Hi, we need a rear hub for our mid-range mountain bikes, the kind with a disc brake and a cassette. These riders are hard on parts: they stand on the pedals, drag the brake down long hills and hose the mud off afterwards. Other bike builders will buy it too, so plan on 50,000 a year and a works cost under $16, assembled.

It has to fit what's already out there. Frame: open 10 mm dropouts, 135 mm apart and 6 mm thick, with a 5 mm quick-release skewer that clamps at about 5 kN. The axle mustn't stick out past the dropout plates. Wheel: 32 ordinary 2 mm spokes. Brake: six-bolt rotor, M5 on a 44 mm circle, seated 15 to 15.5 mm in from the dropout. Cassette: 8 to 10 speeds, nine splines with one narrow, 34.5 mm over the splines and 32.2 mm at the root, 35 mm from mouth to stops, lockring 30.5 mm by 24 threads an inch, reaching 6 mm in. Some sprockets are loose steel plates 1.8 mm thick, and the largest has 32 or 34 teeth.

Peak pedalling torque is 200 N·m at the hub, with 1,000 N on the wheel. The brake can warm its end of the hub by 30 °C and nothing may work loose. When the rider starts pedalling again, drive should take up within 20 degrees. Keep the cassette's end play under 0.1 mm or shifting suffers, and the hub under 550 g without skewer, rotor or cassette. We're an ordinary bicycle parts works: machining, presswork, casting, heat treatment, plating and painting here, and suppliers nearby for forgings, plastics, rubber, wire goods, powder metal, tube and standard bearings.

## Design

**What the chain and rider do to the hub**

Positions run along the axle from the middle of the hub, plus toward the disc.

- A 32-tooth sprocket has a pitch radius of 64.8 mm, so 200 N·m means 3.1 kN of chain pull. The largest sprocket sits by the stops, at about −27.5 mm.
- The tyre pushes forward too, with about 0.6 kN at a radius of 0.33 m. With 1,000 N on the wheel at right angles to both, the drive-side dropout carries about 2.5 kN.
- Water, mud and 30 °C of brake heat come on top.

**Where the wheel turns, and where the cassette turns**

1. *Drive-side wheel bearing at the outer end of the freehub.* The alternative is to put it inboard, by the drive flange at about −20. The dropout load then has a 47.5 mm lever: 119 N·m on a 10 mm axle with a 5.4 mm bore is about 1,320 MPa, and the axle bends for good. A thicker axle could stand that but would still flex over the longer span. With the bearing centred at −48 the lever is 19.5 mm.

2. *Bearings 6000, 10 × 26 × 8 mm, with ten balls on the drive side.* The dropout sets the 10 mm bore. The drive-side one sits in a steel cup 28.8 mm across, which must pass the sleeve's 29.4 mm bore. The next size, 30 mm outside, cannot. This bearing carries about 2.7 kN at peak torque, and the usual seven balls are rated near 2 kN, enough only up to about 140 N·m. So it is a sealed full-complement 6000 C3: ten balls give 1.96 kN × 10/7 = 2.8 kN. The disc-side one is a standard 6000-2RS C4, which also serves the cost aim.

3. *Steel cassette sleeve.* An aluminium one is lighter. But 200 N·m on nine splines is 1.33 kN each, and a loose 1.8 mm sprocket bears on 1.15 mm of height: about 640 MPa, over twice the yield of 6061-T6. Case-hardened 16MnCr5 takes it, and lets me grind ball races and form ratchet teeth in the same piece.

4. *Sleeve on two rows of 25 loose 3.175 mm balls, 20 mm apart.* They bear at 35° on races in the sleeve, core and cup. This saves two more cartridges per hub.

**Taking up drive within 20 degrees**

5. *Four pawls, 20 teeth.* The tooth count must be a multiple of four for all pawls to catch together. Sixteen teeth give 22.5°, too much; twenty give 18°. Each pawl is a strut carrying 50 N·m at a 10.7 mm arm, 4.7 kN. On 7.8 × 0.99 mm of tip that is 605 MPa. Two pawls would see 1,210 MPa, above the 1,000 MPa I allow; with four, one may idle and the rest see about 810 MPa.

6. *One ring spring for all four.* It presses behind each pivot, so it lifts the tips and carries no drive load.

**Holding the freehub together**

7. *Cup screwed on the core by M17 × 1 left hand, against two shims.* The shims, in grades of 0.15 to 0.35 mm, set the sleeve's end play, drawn at 0.04 mm. The wheel load rolling round the joint tightens a left-hand thread. 35 N·m gives about 10.3 kN, which keeps the 24.5 mm face, less the pawl pockets cut into it, shut up to about 47 N·m. The bearing bends it with 2.7 kN × 14.75 mm = 40 N·m.

8. *Core keyed into the shell by eight round keys.* They carry 2.3 kN each over 9 × 2.4 mm, about 105 MPa on the aluminium. A hollow M16 × 1 bolt only clamps.

**The shell between rotor and spokes**

9. *Forged 6061-T6.* Turned from bar, each shell would start as at least 730 g of aluminium, more than the whole hub may weigh, and most would become swarf. The barrel is 27 mm over a 23 mm bore. Flanges are 67 mm across and 3.2 mm thick, each with sixteen 2.6 mm holes on a 58 mm circle. The rotor boss is cut into lobes to save mass.

10. *Disc bearing seat 25.965 to 25.975 mm.* At the upper limit a bearing at the small end of its tolerance keeps 0.016 mm of interference, and 30 °C takes away 0.009 mm. A seat 0.01 mm larger could let that bearing work loose. At the lower limit the seat grips a full-size bearing by 0.035 mm, and about two fifths of that, 0.014 mm, comes off the play. C3 may have only 0.008 mm, so this bearing is C4, with at least 0.014 mm. The seat runs 0.3 mm deeper than the bearing, because the shim grades shift the shell by up to 0.2 mm either way and must not load the balls.

**Axle, clamping and mud**

11. *42CrMo4 axle, M10 × 1 at both ends.* At the end of the drive-side thread 2.5 kN × 13.5 mm on a 57 mm³ section gives about 600 MPa, against a yield near 930 MPa. The 9.7 mm relief under the bearing's inner end sees as much. Neither sum covers notches, nut preload or fatigue. Shoulders 83 mm apart space the inner rings.

12. *Clamp load kept off the balls.* It goes through serrated rings, aluminium nuts, washers, inner rings and axle. The nut's smallest end face is 74 mm², so the skewer puts 68 MPa on it.

13. *Rubber lips outside both bearings and round the sleeve's skirt.* Each snaps into a groove; cones on the shafts open the lips.

**Making them at 50,000 a year**

- Shell: forge, turn all over, mill lobes and keyways, drill, tap, anodise. The forging wants stock all over.
- Sleeve: cold form with its teeth, turn, broach the splines, harden, grind races, phosphate. The skirt is 32 mm, under the spline root, so the broach runs out.
- Core and cup: cold form, turn, mill, harden, grind, phosphate. The pawl pockets open to one end for the cutter.
- Pawls: metal injection moulded, hardened. Spring: bent wire.
- Axle: turned from tube, hardened, both journals ground in one holding.
- Bolt: cold headed, thread rolled, drilled.
- Nuts: turned aluminium, anodised. Grip rings: pressed powder, sintered, nickel plated.
- Shims and washers: stamped. Dust cap: drawn steel. Seals: compression moulded nitrile.
- Bought: two bearings and 50 balls.

**Assembly**

1. Put pawls and ring spring on the greased core, then the inboard balls.
2. Lower the sleeve on, turning it backward to fold the pawls. Add shims, outboard balls and cup. Measure the end play and change shims to correct it.
3. Snap the freehub seal into the shell, seat the freehub, and tighten the bolt from the disc side to 45 N·m.
4. Press the drive-side bearing into the cup. Insert the axle from the disc side and press in the second bearing by both rings.
5. Measure how far the disc-side inner ring lies below the rotor seat, 5.25 mm as drawn, and pick a disc-side washer 4.75 mm thinner than that. Fit washers, the two outer seals and the dust cap.
6. Press the grip rings on the nuts and tighten the nuts against each other.

**Check against the brief**

- Dropouts: met. 135 mm over the grip rings; stubs stand out 4.5 mm in 6 mm plates; the skewer has a 5.4 mm bore.
- Skewer clamp, 5 kN: met by calculation, with 68 MPa on nuts that yield at 276 MPa. Their own tightening comes on top, and its torque is still to be set to suit both nuts and axle; grip in the dropouts to be tested.
- Spokes: met, 32 holes.
- Rotor: met by calculation. With one washer thickness the seat would lie 15.05 to 15.45 mm in over all shim grades. That would leave 0.05 mm at each end for every other tolerance, and the disc-side bearing alone may be 0.12 mm narrow, so some hubs would miss. The disc-side axle washer therefore comes in grades of 0.2 to 0.9 mm, in steps of 0.1 mm, picked to bring each seat back to within 0.05 mm of 15.25 mm. That leaves 0.2 mm either way for the nut and grip ring; the width over the rings then varies by about 0.2 mm either way. It is to be tested on made hubs.
- Cassette and lockring: met, to the given sizes.
- 200 N·m with 1,000 N: met by calculation for pawls (810 MPa with one idle, 1,000 allowed) and keys (105 MPa, yield 276), and for the drive-side bearing if its ten balls give the 2.8 kN static rating worked out above, against about 2.7 kN. That clears the load by under 4%, so the bearing maker must confirm the ball count and the rating. It costs more than an ordinary 6000, and its filling slot bears less side load, which is to be tested. Not shown yet are the axle's fatigue life at thread and relief, and the contact pressure in the sleeve's inner ball row, which takes about 2.1 kN. Both must be worked out before release.
- 30 °C at the brake: met by calculation, with 0.007 mm of interference left at the smallest bearing in a seat at its upper limit, 25.975 mm. The fit is to be tested warm. In a seat at its lower limit, 25.965 mm, a full-size C4 bearing may be left with no play, so free turning in the tightest seat is to be tested.
- Take-up: met, 18° between teeth plus about 1° for the pawls to drop, 19° in all.
- End play: 0.04 mm as drawn, set by shims on each hub, but not shown to stay under 0.1 mm until the shims' steps are fixed. Steps of 0.05 mm would hold it between 0.015 and 0.065 mm.
- Mass: met, about 470 g.
- Mud and hosing: to be tested.
- Cost: not costed, so the $16 stays open until every piece and the assembly are priced. Forging, a standard disc-side bearing, loose balls and powder-metal pawls and rings serve it; the fuller drive-side bearing works against it.

Weak spots:

- A side load toward the disc rests on two press fits, with the shell's step only as a stop behind them. The force that makes them slip has to be calculated for the loosest fit, warm.
- With 25.975 mm as the upper limit, most shell seats will grip a full-size bearing by more than 0.025 mm. That takes over 0.010 mm off its play, and at the lower limit it can take up all 0.014 mm of a C4 bearing.
- The ball tracks run close to the edge of the sleeve's races; I estimate 0.8 mm of room for a contact half-width of 0.6 mm, to be tested.
- Broaching outside splines needs a fixture of its own.

**Open before release**

The bearing maker's word on ten balls and 2.8 kN holds up release. So do the open sums on axle, inner ball row, press fits and cost, and the nut torque and shim steps still to be set. The model below draws both bearings as plain rings, the axle washers at 0.5 mm and the disc bearing seat at its upper limit.

design.py (build123d, millimetres) builds the pieces and their assembly, and ends with product, the parts list, where each made piece names the folder of its shop programs. Its other words: bodies: what moves as one, the first standing still; joins: how the copies of a body hold; joints: a tree, each at 0 in the pose drawn; flexible: thin and springy; stops: copies that meet at the end of a range; followers: pushed along until they touch; order: each copy with the way it comes from, and how far; show: about six seconds of the product at work; stands: false if it is held, hung or bolted down; mounted: what a wall, door or bench holds; bends: pressed aside as the other moves; part_of: the larger machine; in_place: wound, tied or threaded where it sits; carries: the load of its use; yearly: how many are made in a year; spec: the ratings, loads, sizes and flows of such a product.

FILE: design.py
"""Rear disc hub, 32 holes, 135 mm quick release, with a steel cassette freehub.

Round pieces are built about their own Z axis. A half section is a list of
corners (r, z), or (r, z, fillet radius). Sizes that end in _X are places along
the axle, measured from the middle of the hub toward the disc side.
"""
from math import asin, cos, degrees, radians, sin, sqrt, tan

from build123d import *


# Axle, for quick-release dropouts 10 x 135
WIDTH = 135
AXLE_L, AXLE_D, PITCH = 144, 10, 1
AXLE_BODY_D, AXLE_BORE = 12, 5.4  # bore for a 5 mm skewer
JOURNAL_D, JOURNAL_L = 9.99, 10  # g6 bearing seats, which run on under the nuts
UNDERCUT_D, UNDERCUT_W, UNDERCUT_R = 9.7, 2, 0.6  # DIN 509 E relief at each shoulder
EDGE = 0.3  # edge break
LEAD_IN = 0.7  # chamfer at the start of a thread

# Sealed bearings 6000, whose play allows for the tight seats:
# C3 with a full complement of ten balls on the drive side, 2RS C4 on the disc side
BEARING_D, BEARING_W, BEARING_SPLIT = 26, 8, 15.1
SHELL_SEAT_D = BEARING_D - 0.025  # upper limit, still tight when the brake has warmed the aluminium; the lower is 0.01 less
CUP_SEAT_D = BEARING_D - 0.015
DRIVE_STEP_X, DISC_STEP_X = -44, 39  # shoulders of the axle; the cup's step lies at the first
SEAT_SPARE = 0.3  # the shell's seat runs on past its bearing, so no grade of shim loads the balls
SHELL_STEP_X = DISC_STEP_X - SEAT_SPARE

# Shell
FLANGE_D, FLANGE_T, RIM_R = 67, 3.2, 1.4
DRIVE_FLANGE_X, DISC_FLANGE_X = -18.6, 33  # inner faces
BARREL_D, CONE_D, CONE_X, NECK_D = 27, 39, 2.5, 35
COLLAR_D, COLLAR_X = 40, -24.8
SPOKES, SPOKE_PCD, SPOKE_D = 16, 58, 2.6
SPOKE_SINK_D = 3.4  # countersinks on the outer faces
ROTOR_BOLTS, ROTOR_PCD, ROTOR_THREAD = 6, 44, 5  # IS six-bolt rotor mount
ROTOR_X = WIDTH / 2 - 15.25
LOBE_R, LOBE_FLANK, VALLEY_R = 3.75, 33, 6.5
LOBE_ROOT_X, LOBE_TIP_X, BOSS_D = 42.5, 46.3, 52
RECESS_D, RECESS_X = 37.5, -20.5  # seal recess
WELL_D, SEAT_X = 33, -17  # room for the sleeve's skirt, and seat of the core
KEYS, KEY_PCD, KEY_R, KEY_FLANK, KEY_DEPTH = 8, 21.5, 2.2, 36, 9.5  # spline of the core
PILOT_D, SOCKET_DEPTH = 20, 16.5
SHELL_BORE, BOLT_HOLE, BOLT_X = 23, 16.5, 3.5

# Sleeve: HG cassette spline for 8 to 10 speeds, lockring thread 30.5 x 24 tpi
SLEEVE_X, SLEEVE_L = -61.5, 42.5
SPLINES, SPLINE_D, ROOT_D = 9, 34.5, 32.2
RIB, NARROW_RIB, RIB_SLOPE = 17, 7.5, 1.5  # degrees: a rib's crest, the index rib's, and the sloped trailing flank
SPLINE_START, SPLINE_L = 1.5, 35
STOP_D, STOP_L = 37, 2.5
SKIRT_D = 32  # land for the seal, under the spline's root
LOCKRING_D, LOCKRING_PITCH, LOCKRING_L = 30.5, 25.4 / 24, 6
SLEEVE_BORE, TEETH, CREST_D = 29.4, 20, 25.4
RIDGE_D = 27.6  # plain ring between each race and the teeth, outside their roots
PAWL_LEAD = 0.4  # chamfer that gathers the pawls as the sleeve goes on
SLEEVE_SEAL_X = -52.6  # behind the lockring, clear of the cup

# Ball rows in angular contact
BALLS, BALL_D, RACE_R, END_PLAY = 25, 3.175, 1.7, 0.04
CONTACT, RACE_ARC = 35, 60  # degrees from the radial: where the balls bear, and where the sleeve's races end
OUTER_ROW_X, INNER_ROW_X = -41, -21
RACE_SHIFT = RACE_R - BALL_D / 2  # from a ball's centre to a race's, along the line of contact
RACE_SHIFT_R, RACE_SHIFT_X = RACE_SHIFT * cos(radians(CONTACT)), RACE_SHIFT * sin(radians(CONTACT))
BALL_PCD = SLEEVE_BORE - 2 * (RACE_R - RACE_SHIFT_R)
CONE_NECK_D = 2 * BALL_PCD - SLEEVE_BORE

# Core, cup, shims and bolt
CORE_X, CORE_D, CORE_BORE = -33, 25, 12.5
NOSE_D, NOSE_L, RELIEF_W = 17, 10.5, 1.5  # M17 x 1 left hand, cup tightened to 35 Nm
REGISTER_D, REGISTER_L, REGISTER_PLAY = 18, 3, 0.02  # centres the cup and the shims on the core
KEY_PLAY, CORE_PILOT_D, CORE_THREAD_L = 0.12, PILOT_D - 0.03, 18
SHIMS, SHIM_D, SHIM_T = 2, 24.5, 0.25  # the middle of the grades 0.15 to 0.35 that set the end play
CUP_D, NOTCH_W, NOTCH_DEPTH = 28.8, 4, 2
CUP_X = DRIVE_STEP_X - BEARING_W
CUP_L = CORE_X - SHIMS * SHIM_T - CUP_X
BOLT_D, BOLT_L, BOLT_THREAD_L = 16, 21, 19  # M16 x 1, tightened to 45 Nm
HEAD_D, HEAD_L, HEX_AF, HEX_DEPTH = 21.5, 9, 14, 6.5

# Pawls and their ring spring
PAWLS, PAWL_PCD, PAWL_L, PAWL_T, PAWL_W = 4, 21.6, 6, 1.5, 9
HEEL_D, POCKET_D, POCKET_L, TIP_PLAY = 3, 3.2, 9.3, 0.1
PAWL_RAISED, PAWL_FOLDED, POCKET_MOUTH = 7, -6, 55  # degrees from the tangent
TIP_HOOK = 0.25  # the tip's face leans, so that the load draws it into the tooth
PAWL_TIP = [(PAWL_L - TIP_HOOK, -PAWL_T / 2), (PAWL_L, PAWL_T / 2)]
TAIL_ANGLE, SLOT_SLOPE, SLOT_W = 153, -17, 1.2
WIRE_D, SPRING_R, SPRING_ARC, TANG_R, TANG_L = 0.8, 11.8, 330, 1.6, 1.6
SPRING_PRELOAD = 15  # degrees by which the free ring closes further
GROOVE_D, TANG_HOLE_D, TANG_HOLE_DEPTH = 22, 2, 4.5

# End nuts, grip rings and dust cap
NUT_D, NUT_AF, FLAT_L = 18.5, 17, 4.5
RING_T, SERRATIONS, SERRATION_DEPTH, SERRATION_SLOPE = 2, 72, 0.25, 35
RING_BORE, SPIGOT_D, SPIGOT_L = 13, 13.04, 1.5
# The disc-side washer comes in grades of 0.2 to 0.9, which set the rotor's place
NUT_NOSE_D, NUT_NOSE_L, WASHER_D, WASHER_T = 15.5, 4.5, 14.5, 0.5
NUT_BORE, NUT_BORE_L = 10.5, 3  # clears the axle's journal
NUT_X = WIDTH / 2 - RING_T
DRIVE_NUT_L = NUT_X + DRIVE_STEP_X - BEARING_W - WASHER_T
DISC_NUT_L = NUT_X - DISC_STEP_X - BEARING_W - WASHER_T
CAP_D, CAP_PROUD = 28.4, 3
CAP_T, CAP_R, CAP_HOLE = 0.4, 1.3, 19.2
CAP_SEAT_D, CAP_SEAT_DEPTH = CAP_D - 0.08, 2.7  # the cap is pressed down to the floor
CAP_L = CAP_PROUD + CAP_SEAT_DEPTH
SHIM = SHIM_D, REGISTER_D + 0.2, SHIM_T  # outside, bore, thickness
WASHER = WASHER_D, AXLE_D + 0.2, WASHER_T

# Lip seals
SEAL_W, SEAL_RIM, LIP_T, LIP_PRESS = 2.5, 1, 0.8, 0.25
BEAD_H, BEAD_W, BEAD_PRESS, BEAD_GROOVE_W = 0.5, 1.2, 0.2, 1.7  # each bead presses on its groove's floor
LIP_LEAD, LIP_LEAD_L = 0.6, 1.2  # cone on each shaft that opens the lip
DUST_SEAL_BORE = BEARING_D + 0.2
FREEHUB_SEAL = RECESS_D, SKIRT_D  # bore, shaft
SLEEVE_SEAL = SLEEVE_BORE, NUT_NOSE_D
DUST_SEAL = DUST_SEAL_BORE, NUT_NOSE_D

SHELL_TURN, SPOKE_TURN, SLEEVE_TURN = -23, -1.5, 2
DRIVE_SPOKE_TURN = SPOKE_TURN + 180 / SPOKES
TEETH_TURN = SHELL_TURN - SLEEVE_TURN
DRIVE_NUT_TURN, DISC_NUT_TURN = 0, -55

PAWL_SEATS = [Rot(0, 0, 360 / PAWLS * (i + 0.5)) * Pos(0, PAWL_PCD / 2) for i in range(PAWLS)]


def rounded(corners):
    """A face from corners (x, y) or (x, y, fillet radius)."""
    with BuildSketch() as face:
        with BuildLine():
            Polyline([corner[:2] for corner in corners], close=True)
        make_face()
        for x, y, radius in (corner for corner in corners if len(corner) == 3):
            fillet(face.vertices().sort_by_distance((x, y, 0))[0], radius)
    return face.sketch


def turned(half_section):
    with BuildPart() as body:
        with BuildSketch(Plane.XZ):
            add(rounded(half_section))
        revolve(axis=Axis.Z)
    return body.part


def polar(radius, angle):
    return radius * cos(radians(angle)), radius * sin(radians(angle))


SHELL_DRIVE_END = [
    (COLLAR_D / 2, COLLAR_X, 0.5),
    (COLLAR_D / 2, DRIVE_FLANGE_X - FLANGE_T, 2),
    (FLANGE_D / 2, DRIVE_FLANGE_X - FLANGE_T, RIM_R)]
SHELL_WAIST = [
    (FLANGE_D / 2, DRIVE_FLANGE_X, RIM_R),
    (CONE_D / 2, DRIVE_FLANGE_X, 3),
    (BARREL_D / 2, CONE_X, 10),
    (BARREL_D / 2, DISC_FLANGE_X, 6),
    (FLANGE_D / 2, DISC_FLANGE_X, RIM_R)]
SHELL_NECK = [
    (FLANGE_D / 2, DISC_FLANGE_X + FLANGE_T, RIM_R),
    (NECK_D / 2, DISC_FLANGE_X + FLANGE_T, 2.5),
    (NECK_D / 2, LOBE_ROOT_X, 2.5),
    (BOSS_D / 2, LOBE_TIP_X, 1),
    (BOSS_D / 2, ROTOR_X, 1)]
SHELL_DISC_BORE = [
    (CAP_SEAT_D / 2 + EDGE, ROTOR_X),
    (CAP_SEAT_D / 2, ROTOR_X - 2 * EDGE),
    (CAP_SEAT_D / 2, ROTOR_X - CAP_SEAT_DEPTH),
    (DUST_SEAL_BORE / 2, ROTOR_X - CAP_SEAT_DEPTH, EDGE),
    (DUST_SEAL_BORE / 2, DISC_STEP_X + BEARING_W),
    (SHELL_SEAT_D / 2, DISC_STEP_X + BEARING_W - EDGE),
    (SHELL_SEAT_D / 2, SHELL_STEP_X),
    (SHELL_BORE / 2, SHELL_STEP_X)]
SHELL_DRIVE_BORE = [
    (RECESS_D / 2 + EDGE, COLLAR_X),
    (RECESS_D / 2, COLLAR_X + EDGE),
    (RECESS_D / 2, RECESS_X),
    (WELL_D / 2, RECESS_X),
    (WELL_D / 2, SEAT_X, 1.5),
    (PILOT_D / 2, SEAT_X),
    (PILOT_D / 2, SEAT_X + SOCKET_DEPTH),
    (BOLT_HOLE / 2, SEAT_X + SOCKET_DEPTH)]
# Grooves in the bores: diameter, start, width
FREEHUB_SEAL_GROOVE = RECESS_D + 2 * BEAD_H, RECESS_X - BEAD_GROOVE_W, BEAD_GROOVE_W
DUST_SEAL_GROOVE = DUST_SEAL_BORE + 2 * BEAD_H, DISC_STEP_X + BEARING_W, BEAD_GROOVE_W
SLEEVE_SEAL_GROOVE = SLEEVE_BORE + 2 * BEAD_H, SLEEVE_SEAL_X - SLEEVE_X - BEAD_GROOVE_W, BEAD_GROOVE_W


def star(count, pitch_circle, tip_r, flank, valley_r):
    """Lobes with round tips about a pitch circle, straight flanks and round valleys."""
    step = 360 / count
    tip = pitch_circle / 2 + tip_r / sin(radians(flank))
    valley = tip * sin(radians(flank)) / sin(radians(flank + step / 2))
    corners = []
    for i in range(count):
        corners += [(*polar(tip, i * step), tip_r), (*polar(valley, (i + 0.5) * step), valley_r)]
    return corners


LOBES = star(ROTOR_BOLTS, ROTOR_PCD, LOBE_R, LOBE_FLANK, VALLEY_R)
SHELL_KEYWAYS = star(KEYS, KEY_PCD, KEY_R, KEY_FLANK, KEY_R)
CORE_KEYS = star(KEYS, KEY_PCD, KEY_R - KEY_PLAY, KEY_FLANK, KEY_R + KEY_PLAY)


def make_shell():
    with BuildPart() as shell:
        add(turned([*SHELL_DRIVE_END, *SHELL_WAIST, *SHELL_NECK, *SHELL_DISC_BORE,
                    (SHELL_BORE / 2, BOLT_X), (BOLT_HOLE / 2, BOLT_X), *SHELL_DRIVE_BORE[::-1]]))
        with BuildSketch(Plane.XY.offset(ROTOR_X)):  # rotor lobes and their threads
            Circle(BOSS_D)
            add(rounded(LOBES), mode=Mode.SUBTRACT)
            with PolarLocations(ROTOR_PCD / 2, ROTOR_BOLTS):
                Circle(ROTOR_THREAD / 2)
        extrude(amount=LOBE_ROOT_X - 1 - ROTOR_X, mode=Mode.SUBTRACT)
        with Locations((0, 0, DISC_FLANGE_X + FLANGE_T)), PolarLocations(SPOKE_PCD / 2, SPOKES, SPOKE_TURN):
            CounterSinkHole(SPOKE_D / 2, SPOKE_SINK_D / 2, FLANGE_T, 90)
        with Locations((0, 0, DRIVE_FLANGE_X - FLANGE_T)), PolarLocations(SPOKE_PCD / 2, SPOKES, DRIVE_SPOKE_TURN):
            with Locations(Rot(180, 0, 0)):
                CounterSinkHole(SPOKE_D / 2, SPOKE_SINK_D / 2, FLANGE_T, 90)
        with BuildSketch(Plane.XY.offset(SEAT_X)):
            add(rounded(SHELL_KEYWAYS))
        extrude(amount=KEY_DEPTH, mode=Mode.SUBTRACT)
        for diameter, start, width in (FREEHUB_SEAL_GROOVE, DUST_SEAL_GROOVE):
            with BuildSketch(Plane.XY.offset(start)):
                Circle(diameter / 2)
            extrude(amount=width, mode=Mode.SUBTRACT)
    return shell.part


def sleeve_race(row_x, side):
    """From the bore toward the teeth: the race, its plain ridge, and the chamfered ends of the teeth."""
    corner = row_x - SLEEVE_X + side * (RACE_R * tan(radians(RACE_ARC / 2)) - RACE_SHIFT_X + END_PLAY / 2)
    ridge = corner + side * (SLEEVE_BORE - RIDGE_D) / 2 / tan(radians(RACE_ARC))
    return [(SLEEVE_BORE / 2, corner, RACE_R), (RIDGE_D / 2, ridge), (RIDGE_D / 2, ridge + side * EDGE),
            (CREST_D / 2, ridge + side * (EDGE + (RIDGE_D - CREST_D) / 2))]


OUTER_RACE, INNER_RACE = sleeve_race(OUTER_ROW_X, 1), sleeve_race(INNER_ROW_X, -1)
SLEEVE_OUTSIDE = [
    (ROOT_D / 2 - EDGE, 0),
    (ROOT_D / 2, EDGE),
    (ROOT_D / 2, SPLINE_START),
    (SPLINE_D / 2, SPLINE_START, EDGE),
    (SPLINE_D / 2, SPLINE_L),
    (STOP_D / 2, SPLINE_L)]
SLEEVE_SKIRT = [
    (SKIRT_D / 2 - LIP_LEAD, SLEEVE_L),
    (SKIRT_D / 2, SLEEVE_L - LIP_LEAD_L),
    (SKIRT_D / 2, SPLINE_L + STOP_L),
    (STOP_D / 2, SPLINE_L + STOP_L)]
SLEEVE_LEAD = [(SLEEVE_BORE / 2 + PAWL_LEAD, SLEEVE_L), (SLEEVE_BORE / 2, SLEEVE_L - 2 * PAWL_LEAD)]


def spline_section():
    """Ribs with a radial driving flank. The narrow rib and the wide gap behind it index the sprockets."""
    top = STOP_D / 2 + 1
    with BuildSketch() as section:
        Circle(ROOT_D / 2)
        for i, rib in enumerate([NARROW_RIB, *[RIB] * (SPLINES - 1)]):
            Polygon((0, 0), (top, 0), polar(top, rib), polar(SPLINE_D / 2, rib), polar(ROOT_D / 2, rib + RIB_SLOPE),
                    rotation=360 / SPLINES * i, align=None)
    return section.sketch


def ratchet_section():
    """The hole through the teeth. Steep faces lie flat on the tips of raised pawls, and ramps clear their backs."""
    raised = PAWL_SEATS[0] * Rot(0, 0, PAWL_RAISED) * Pos(TIP_PLAY * TIP_HOOK / PAWL_T, TIP_PLAY)
    with BuildSketch() as section:
        Circle(CREST_D / 2)
        with PolarLocations(0, TEETH, TEETH_TURN), Locations(raised):
            Polygon(*PAWL_TIP, (0, HEEL_D / 2), align=None)
    return section.sketch


def make_sleeve():
    diameter, start, width = SLEEVE_SEAL_GROOVE
    with BuildPart() as sleeve:
        add(turned([*SLEEVE_OUTSIDE, *SLEEVE_SKIRT[::-1], *SLEEVE_LEAD, *INNER_RACE, *OUTER_RACE[::-1],
                    (SLEEVE_BORE / 2, LOCKRING_L), (LOCKRING_D / 2, LOCKRING_L), (LOCKRING_D / 2, 0)]))
        with BuildSketch():
            Circle(STOP_D)
            add(spline_section(), mode=Mode.SUBTRACT)
        extrude(amount=SLEEVE_L, mode=Mode.SUBTRACT)
        extrude(ratchet_section(), SLEEVE_L, mode=Mode.SUBTRACT)
        with BuildSketch(Plane.XY.offset(start)):
            Circle(diameter / 2)
        extrude(amount=width, mode=Mode.SUBTRACT)
    return sleeve.part


CORE_SEAT = SEAT_X - CORE_X
CORE_RACE = INNER_ROW_X + RACE_R - RACE_SHIFT_X - CORE_X
CORE_L = CORE_SEAT + SOCKET_DEPTH - 0.5
KEY_L = KEY_DEPTH - 0.5
CORE_NOSE = [
    (NOSE_D / 2 - LEAD_IN, -NOSE_L),
    (NOSE_D / 2, LEAD_IN - NOSE_L),
    (NOSE_D / 2, -REGISTER_L - RELIEF_W),
    (NOSE_D / 2 - LEAD_IN, -REGISTER_L - RELIEF_W),
    (NOSE_D / 2 - LEAD_IN, -REGISTER_L)]
CORE_REGISTER_D = REGISTER_D - REGISTER_PLAY
CORE_REGISTER = [
    (CORE_REGISTER_D / 2 - EDGE, -REGISTER_L),
    (CORE_REGISTER_D / 2, EDGE - REGISTER_L),
    (CORE_REGISTER_D / 2, 0)]
CORE_BARREL = [
    (CORE_D / 2, 0),
    (CORE_D / 2, POCKET_L + 0.7),
    (CONE_NECK_D / 2, POCKET_L + 1.9),
    (CONE_NECK_D / 2, CORE_RACE, RACE_R),
    (CUP_D / 2, CORE_RACE),
    (CUP_D / 2, CORE_SEAT)]
CORE_SPIGOT = [
    (CORE_PILOT_D / 2, CORE_SEAT),
    (CORE_PILOT_D / 2, CORE_L - EDGE),
    (CORE_PILOT_D / 2 - EDGE, CORE_L)]


def make_core():
    thread_end, tap_drill = CORE_L - CORE_THREAD_L, BOLT_D - PITCH
    with BuildPart() as core:
        add(turned([*CORE_NOSE, *CORE_REGISTER, *CORE_BARREL, *CORE_SPIGOT,
                    (BOLT_D / 2, CORE_L), (BOLT_D / 2, thread_end),
                    (tap_drill / 2, thread_end), (tap_drill / 2, thread_end - 3 * PITCH),
                    (CORE_BORE / 2, thread_end - 3 * PITCH), (CORE_BORE / 2, -NOSE_L)]))
        with BuildSketch(Plane.XY.offset(CORE_SEAT)):
            add(rounded(CORE_KEYS))
            Circle(CORE_PILOT_D / 2, mode=Mode.SUBTRACT)
        extrude(amount=KEY_L)
        with BuildSketch():  # pawl pockets: round seat, mouth and floor
            for seat in PAWL_SEATS:
                with Locations(seat * Rot(0, 0, POCKET_MOUTH)):
                    Circle(POCKET_D / 2)
                    Rectangle(PAWL_L, POCKET_D, align=(Align.MIN, Align.CENTER))
                with Locations(seat * Rot(0, 0, PAWL_FOLDED) * Pos(0, -PAWL_T / 2)):
                    Rectangle(2 * PAWL_L, POCKET_D, align=Align.MIN)
        extrude(amount=POCKET_L, mode=Mode.SUBTRACT)
        with BuildSketch(Plane.XY.offset(POCKET_L / 2)):  # spring groove
            Circle(CORE_D)
            Circle(GROOVE_D / 2, mode=Mode.SUBTRACT)
        extrude(amount=SLOT_W / 2, both=True, mode=Mode.SUBTRACT)
        with Locations(Plane.XZ.offset(CORE_D / 2) * Pos(0, POCKET_L / 2)):
            Hole(TANG_HOLE_D / 2, TANG_HOLE_DEPTH)
    return core.part


CUP_RACE = OUTER_ROW_X - RACE_R + RACE_SHIFT_X - CUP_X
CUP_CONE = [
    (CONE_NECK_D / 2 - EDGE, CUP_L),
    (CONE_NECK_D / 2, CUP_L - EDGE),
    (CONE_NECK_D / 2, CUP_RACE, RACE_R),
    (CUP_D / 2, CUP_RACE)]
CUP_BORE = [
    (CUP_SEAT_D / 2 + EDGE, 0),
    (CUP_SEAT_D / 2, EDGE),
    (CUP_SEAT_D / 2, BEARING_W, EDGE),
    (BEARING_D / 2 - 2, BEARING_W),
    (BEARING_D / 2 - 2.5, BEARING_W + 0.5),
    (NOSE_D / 2, BEARING_W + 0.5)]

CUP_REGISTER = [
    (REGISTER_D / 2 + EDGE, CUP_L),
    (REGISTER_D / 2, CUP_L - EDGE),
    (REGISTER_D / 2, CUP_L - REGISTER_L),
    (NOSE_D / 2, CUP_L - REGISTER_L)]


def make_cup():
    with BuildPart() as cup:
        add(turned([*CUP_CONE, (CUP_D / 2, 0), *CUP_BORE, *CUP_REGISTER[::-1]]))
        Box(2 * CUP_D, NOTCH_W, 2 * NOTCH_DEPTH, mode=Mode.SUBTRACT)  # two notches for the tool
    return cup.part


def make_pawl():
    with BuildPart() as pawl:
        with BuildSketch():
            with BuildLine():
                Polyline((0, -PAWL_T / 2), *PAWL_TIP, (0, HEEL_D / 2), close=True)
            make_face()
            Circle(HEEL_D / 2)
        extrude(amount=PAWL_W / 2, both=True)
        with BuildSketch():  # the slot's floor slopes, so the spring bears behind the pivot and lifts the tip
            with Locations(Pos(*polar(HEEL_D / 2, TAIL_ANGLE)) * Rot(0, 0, SLOT_SLOPE)):
                Rectangle(3 * PAWL_L, PAWL_L, align=(Align.CENTER, Align.MIN))
        extrude(amount=SLOT_W / 2, both=True, mode=Mode.SUBTRACT)
    return pawl.part


TANG_KNEE = sqrt((SPRING_R - TANG_R) ** 2 - TANG_R ** 2)
TANG_BEND = 90 + degrees(asin(TANG_R / (SPRING_R - TANG_R)))

def make_pawl_spring():
    with BuildPart() as spring:
        with BuildLine() as wire:
            tang = Line((0, TANG_L - TANG_KNEE), (0, -TANG_KNEE))
            knee = JernArc(tang @ 1, tang % 1, TANG_R, TANG_BEND)
            JernArc(knee @ 1, knee % 1, SPRING_R, SPRING_ARC)
        with BuildSketch(Plane(tang @ 0, z_dir=tang % 0)):
            Circle(WIRE_D / 2)
        sweep(path=wire.wire())
    return spring.part


def make_hollow_bolt():
    with BuildPart() as bolt:
        add(turned([(0, -BOLT_L), (BOLT_D / 2 - LEAD_IN, -BOLT_L), (BOLT_D / 2, LEAD_IN - BOLT_L),
                    (BOLT_D / 2, 0), (HEAD_D / 2, 0, EDGE), (HEAD_D / 2, HEAD_L, 0.5), (0, HEAD_L)]))
        with BuildSketch(Plane.XY.offset(HEAD_L)):
            RegularPolygon(HEX_AF / 2, 6, major_radius=False)
        extrude(amount=-HEX_DEPTH, mode=Mode.SUBTRACT)
        Hole(CORE_BORE / 2)
    return bolt.part


def axle_end(step_x):
    """Thread, journal, relief and shoulder, from the tip inward."""
    side = 1 if step_x > 0 else -1
    tip, journal, relief = side * AXLE_L / 2, step_x + side * JOURNAL_L, step_x + side * UNDERCUT_W
    return [(AXLE_D / 2 - LEAD_IN, tip), (AXLE_D / 2, tip - side * LEAD_IN), (AXLE_D / 2, journal),
            (JOURNAL_D / 2, journal), (JOURNAL_D / 2, relief), (UNDERCUT_D / 2, relief - side * UNDERCUT_R),
            (UNDERCUT_D / 2, step_x, UNDERCUT_R), (AXLE_BODY_D / 2, step_x)]


def make_axle():
    with BuildPart() as axle:
        add(turned([(0, -AXLE_L / 2), *axle_end(DRIVE_STEP_X), *axle_end(DISC_STEP_X)[::-1], (0, AXLE_L / 2)]))
        Hole(AXLE_BORE / 2)
    return axle.part


def nut_outside(length):
    return [(SPIGOT_D / 2 - 0.2, -SPIGOT_L), (SPIGOT_D / 2, 0.2 - SPIGOT_L), (SPIGOT_D / 2, 0), (NUT_D / 2, 0),
            (NUT_D / 2, length - NUT_NOSE_L, EDGE), (NUT_NOSE_D / 2, length - NUT_NOSE_L, 0.5),
            (NUT_NOSE_D / 2, length - LIP_LEAD_L), (NUT_NOSE_D / 2 - LIP_LEAD, length)]


def end_nut(length):
    with BuildPart() as nut:
        add(turned([(0, -SPIGOT_L), *nut_outside(length), (0, length)]))
        with Locations((0, 0, length)):
            CounterBoreHole(AXLE_D / 2, NUT_BORE / 2, NUT_BORE_L)
        with PolarLocations(NUT_AF / 2, 2):  # flats for a 17 mm cone spanner
            Box(NUT_D, NUT_D, FLAT_L, align=(Align.MIN, Align.CENTER, Align.MIN), mode=Mode.SUBTRACT)
    return nut.part


def make_drive_nut():
    return end_nut(DRIVE_NUT_L)


def make_disc_nut():
    return end_nut(DISC_NUT_L)


def flat_ring(outside, bore, thickness):
    with BuildPart() as ring:
        with BuildSketch():
            Circle(outside / 2)
            Circle(bore / 2, mode=Mode.SUBTRACT)
        extrude(amount=thickness)
    return ring.part


def make_grip_ring(bore=RING_BORE):
    with BuildPart() as notch:
        with BuildSketch(Plane.YZ.offset(bore / 2 - 0.1)):
            with Locations((0, RING_T - SERRATION_DEPTH)):
                Polygon((0, 0), polar(0.6, SERRATION_SLOPE), polar(0.6, 180 - SERRATION_SLOPE), align=None)
        extrude(amount=NUT_D / 4)
    with BuildPart() as ring:
        add(flat_ring(NUT_D, bore, RING_T))
        with PolarLocations(0, SERRATIONS):
            add(notch.part, mode=Mode.SUBTRACT)
    return ring.part


def make_shim():
    return flat_ring(*SHIM)


def make_axle_washer():
    return flat_ring(*WASHER)


def make_dust_cap():
    with BuildPart() as cap:
        add(turned([(0, 0), (CAP_D / 2, 0, CAP_R), (CAP_D / 2, CAP_L), (CAP_D / 2 - CAP_T, CAP_L),
                    (CAP_D / 2 - CAP_T, CAP_T, CAP_R - CAP_T), (0, CAP_T)]))
        Hole(CAP_HOLE / 2)
    return cap.part


def seal_section(bore, shaft):
    """Drawn free: a chamfered bead that snaps into the bore's groove, and a lip that leans outward on the shaft."""
    bead, root, lip = bore / 2 + BEAD_H + BEAD_PRESS, bore / 2 - SEAL_RIM, shaft / 2 - LIP_PRESS
    return [(lip, SEAL_W - LIP_T), (root, 0), (bead - BEAD_H, 0), (bead, BEAD_H), (bead, BEAD_W),
            (root, BEAD_W), (lip, SEAL_W)]


def make_freehub_seal():
    return turned(seal_section(*FREEHUB_SEAL))


def make_sleeve_seal():
    """Closes the sleeve's mouth over the cup, the outer ball row and the bearing."""
    return turned(seal_section(*SLEEVE_SEAL))


def make_dust_seal():
    return turned(seal_section(*DUST_SEAL))


def make_inner_ring():
    with BuildPart() as ring:
        add(flat_ring(BEARING_SPLIT, AXLE_D, BEARING_W))
        chamfer(ring.edges().filter_by(GeomType.CIRCLE).group_by(SortBy.RADIUS)[0], EDGE)
    return ring.part


def make_outer_ring():
    with BuildPart() as ring:
        add(flat_ring(BEARING_D, BEARING_SPLIT + 0.5, BEARING_W))
        chamfer(ring.edges().filter_by(GeomType.CIRCLE).group_by(SortBy.RADIUS)[-1], EDGE)
    return ring.part


def make_ball():
    with BuildPart() as ball:
        Sphere(BALL_D / 2)
    return ball.part


def on_axle(x, turn=0, facing=1):
    """A place on the axle, with the piece's Z toward the disc side (1) or the drive side (-1)."""
    return Plane((x, 0, FLANGE_D / 2), x_dir=(0, -1, 0), z_dir=(facing, 0, 0)).location * Rot(0, 0, turn)


PAWL_PLACES = [on_axle(CORE_X + POCKET_L / 2, SHELL_TURN) * seat * Rot(0, 0, PAWL_RAISED) for seat in PAWL_SEATS]
BALL_PLACES = [on_axle(x, 360 / BALLS * i) * Pos(BALL_PCD / 2, 0)
               for x in (INNER_ROW_X, OUTER_ROW_X) for i in range(BALLS)]
BEARING_PLACES = [on_axle(DRIVE_STEP_X, facing=-1), on_axle(DISC_STEP_X)]

if __name__ == "__main__":
    pawl, ball, shim, washer = make_pawl(), make_ball(), make_shim(), make_axle_washer()
    inner_ring, outer_ring, grip_ring = make_inner_ring(), make_outer_ring(), make_grip_ring()
    assembly = Compound(children=[
        on_axle(0) * make_axle(),  # Axle-1
        on_axle(0, SHELL_TURN) * make_shell(),  # Shell-1
        on_axle(SLEEVE_X, SLEEVE_TURN) * make_sleeve(),  # Sleeve-1
        on_axle(CORE_X, SHELL_TURN) * make_core(),  # Core-1
        on_axle(CUP_X) * make_cup(),  # Cup-1
        on_axle(BOLT_X) * make_hollow_bolt(),  # Hollow bolt-1
        on_axle(CORE_X + POCKET_L / 2, SHELL_TURN) * make_pawl_spring(),  # Pawl spring-1
        *[place * pawl for place in PAWL_PLACES],  # Pawl
        *[place * ball for place in BALL_PLACES],  # Ball
        *[on_axle(CORE_X - (i + 1) * SHIM_T) * shim for i in range(SHIMS)],  # Shim
        BEARING_PLACES[0] * inner_ring,  # Drive bearing inner ring-1
        BEARING_PLACES[0] * outer_ring,  # Drive bearing outer ring-1
        BEARING_PLACES[1] * inner_ring,  # Disc bearing inner ring-1
        BEARING_PLACES[1] * outer_ring,  # Disc bearing outer ring-1
        *[place * Pos(0, 0, BEARING_W) * washer for place in BEARING_PLACES],  # Axle washer
        on_axle(DISC_STEP_X + BEARING_W) * make_dust_seal(),  # Dust seal-1
        on_axle(SLEEVE_SEAL_X, facing=-1) * make_sleeve_seal(),  # Sleeve seal-1
        on_axle(RECESS_X, facing=-1) * make_freehub_seal(),  # Freehub seal-1
        on_axle(ROTOR_X + CAP_PROUD, facing=-1) * make_dust_cap(),  # Dust cap-1
        on_axle(-NUT_X, DRIVE_NUT_TURN) * make_drive_nut(),  # Drive nut-1
        on_axle(NUT_X, DISC_NUT_TURN, facing=-1) * make_disc_nut(),  # Disc nut-1
        *[on_axle(side * NUT_X, facing=side) * grip_ring for side in (-1, 1)],  # Grip ring
    ])


def made(folder, material, finish, *threads):
    return {"folder": folder, "material": material, "finish": finish, "threads": list(threads)}


def thread(male, d, start, end, pitch=PITCH):
    return {"male": male, "d": d, "pitch": pitch, "from": [0, 0, start], "to": [0, 0, end]}


def put(copies, side, travel):
    return {"put": copies, "from": [side, 0, 0], "travel": travel}


DRIVE, DISC = -1, 1
CASE_STEEL, CHROMOLY, ALUMINIUM = "case-hardening steel 16MnCr5", "alloy steel 42CrMo4", "aluminium 6061-T6"
ANODISED, PHOSPHATED = "#17171d anodised", "#5c5957 phosphated steel"
AXLE_LINE = {"at": [0, 0, FLANGE_D / 2], "axis": [1, 0, 0]}
pawls = [f"Pawl-{i + 1}" for i in range(PAWLS)]
balls = [f"Ball-{i + 1}" for i in range(2 * BALLS)]

product = {
    "name": "Rear disc hub with cassette freehub",
    "yearly": 50000,
    "part_of": "bicycle",
    "pieces": {
        "Axle": made("axle", CHROMOLY, "blackened steel",
                     thread(True, AXLE_D, -AXLE_L / 2, DRIVE_STEP_X - JOURNAL_L),
                     thread(True, AXLE_D, AXLE_L / 2, DISC_STEP_X + JOURNAL_L)),
        "Shell": made("shell", ALUMINIUM, ANODISED),
        "Sleeve": made("sleeve", CASE_STEEL, PHOSPHATED, thread(False, LOCKRING_D, 0, LOCKRING_L, LOCKRING_PITCH)),
        # The thread between core and cup is left-handed
        "Core": made("core", CASE_STEEL, PHOSPHATED, thread(True, NOSE_D, -NOSE_L, -REGISTER_L - RELIEF_W),
                     thread(False, BOLT_D, CORE_L, CORE_L - CORE_THREAD_L)),
        "Cup": made("cup", CASE_STEEL, PHOSPHATED, thread(False, NOSE_D, CUP_L - REGISTER_L, BEARING_W + 0.5)),
        "Hollow bolt": made("hollow_bolt", "bolt steel 23MnB4", "zinc steel",
                            thread(True, BOLT_D, -BOLT_L, BOLT_THREAD_L - BOLT_L)),
        "Pawl spring": {**made("pawl_spring", "spring steel", "steel"), "flexible": True},
        "Pawl": made("pawl", CHROMOLY, "steel"),
        "Shim": made("shim", "spring steel", "steel"),
        "Axle washer": made("axle_washer", "stainless steel 304", "stainless steel"),
        "Dust seal": made("dust_seal", "rubber NBR", "black rubber"),
        "Sleeve seal": made("sleeve_seal", "rubber NBR", "black rubber"),
        "Freehub seal": made("freehub_seal", "rubber NBR", "black rubber"),
        "Dust cap": made("dust_cap", "steel DC01", "nickel"),
        "Drive nut": made("drive_nut", ALUMINIUM, ANODISED,
                          thread(False, AXLE_D, -SPIGOT_L, DRIVE_NUT_L - NUT_BORE_L)),
        "Disc nut": made("disc_nut", ALUMINIUM, ANODISED,
                         thread(False, AXLE_D, -SPIGOT_L, DISC_NUT_L - NUT_BORE_L)),
        "Grip ring": made("grip_ring", "sintered steel", "nickel"),
        "Ball": {"bought": f"BALL {BALL_D}"},
        # Each sealed bearing weighs about 19 g; its balls, seals and any cage go with the outer ring
        # Drive side: full complement of ten balls, C3
        "Drive bearing inner ring": {"bought": "BEARING 6000", "grams": 5},
        "Drive bearing outer ring": {"bought": "BEARING 6000", "grams": 14},
        # Disc side: 2RS C4
        "Disc bearing inner ring": {"bought": "BEARING 6000", "grams": 5},
        "Disc bearing outer ring": {"bought": "BEARING 6000", "grams": 14}},
    "bodies": {
        "axle": ["Axle-1"],
        "shell": ["Shell-1", "Core-1", "Cup-1", "Hollow bolt-1", "Pawl spring-1", "Shim-1", "Shim-2",
                  "Drive bearing outer ring-1", "Disc bearing outer ring-1",
                  "Dust seal-1", "Freehub seal-1", "Dust cap-1",
                  *balls],
        "sleeve": ["Sleeve-1", "Sleeve seal-1"],
        **{name.lower(): [name] for name in pawls}},
    "joins": [
        ["Drive bearing outer ring-1", "Cup-1", "press"], ["Disc bearing outer ring-1", "Shell-1", "press"],
        ["Sleeve seal-1", "Sleeve-1", "snap"], ["Dust seal-1", "Shell-1", "snap"],
        ["Freehub seal-1", "Shell-1", "snap"], ["Dust cap-1", "Shell-1", "press"],
        ["Grip ring-1", "Drive nut-1", "press"], ["Grip ring-2", "Disc nut-1", "press"]],
    "joints": [
        {"name": "wheel", "type": "hinge", "on": "axle", "moves": "shell", **AXLE_LINE},
        {"name": "freewheel", "type": "hinge", "on": "shell", "moves": "sleeve", **AXLE_LINE,
         "range": [-360, 0]},  # backward it turns without end, and forward it locks at every tooth
        *[{"name": name.lower(), "type": "hinge", "on": "shell", "moves": name.lower(), "at": place.position,
           "axis": [1, 0, 0], "range": [PAWL_FOLDED - PAWL_RAISED, 0]} for name, place in zip(pawls, PAWL_PLACES)]],
    "stops": [{"joint": "freewheel", "at": 0, "between": ["Sleeve-1", "Pawl-1"]}],  # all pawls catch together
    "followers": [{"joint": name.lower(), "between": [name, "Sleeve-1"], "toward": 1} for name in pawls],
    "bends": [["Pawl spring-1", name] for name in pawls],
    "order": [  # cup, bolt and nuts are screwed along their way in
        {"group": "freehub", "steps": [
            {"put": ["Core-1"]},
            put(pawls, DRIVE, 20),
            {"put": ["Pawl spring-1"], "in_place": "opened"},
            *[{"put": [name], "from": place.x_axis.direction, "travel": 8}
              for name, place in zip(balls[:BALLS], BALL_PLACES)],
            put(["Sleeve-1"], DRIVE, 45),  # turned backward as it goes, to fold the pawls
            put(["Shim-1"], DRIVE, 30),
            put(["Shim-2"], DRIVE, 30),
            *[put([name], DRIVE, 30) for name in balls[BALLS:]],
            put(["Cup-1"], DRIVE, 30)]},
        {"group": "drive end", "steps": [{"put": ["Drive nut-1"]}, put(["Grip ring-1"], DRIVE, 10)]},
        {"group": "disc end", "steps": [{"put": ["Disc nut-1"]}, put(["Grip ring-2"], DISC, 10)]},
        {"put": ["Shell-1"]},
        put(["Freehub seal-1"], DRIVE, 15),
        put(["@freehub"], DRIVE, 30),
        put(["Hollow bolt-1"], DISC, 80),
        put(["Drive bearing inner ring-1", "Drive bearing outer ring-1"], DRIVE, 25),
        put(["Axle-1"], DISC, 130),
        put(["Disc bearing inner ring-1", "Disc bearing outer ring-1"], DISC, 40),
        put(["Axle washer-1", "Sleeve seal-1"], DRIVE, 30),
        put(["Axle washer-2", "Dust seal-1"], DISC, 30),
        put(["Dust cap-1"], DISC, 30),
        put(["@drive end"], DRIVE, 30),
        put(["@disc end"], DISC, 30)],
    "show": [
        {"move": {"wheel": 360}, "seconds": 2.5, "steady": True},
        {"move": {"wheel": 720, "freewheel": -360}, "seconds": 3.5, "steady": True}],
    "stands": False,
    "mounted": ["Grip ring-1", "Grip ring-2"],  # the dropouts also rest on the axle's stubs
    "carries": [{"on": ["Shell-1"], "newtons": 1000}],
    "spec": {"size": [AXLE_L, FLANGE_D, FLANGE_D], "grams": 470,
             "mates": [["Shell-1", "PCD 44"], ["Shell-1", "M5"], ["Axle-1", "M10x1"]],
             "loads": [{"joint": "freewheel", "newton_metres": 200}]},
}
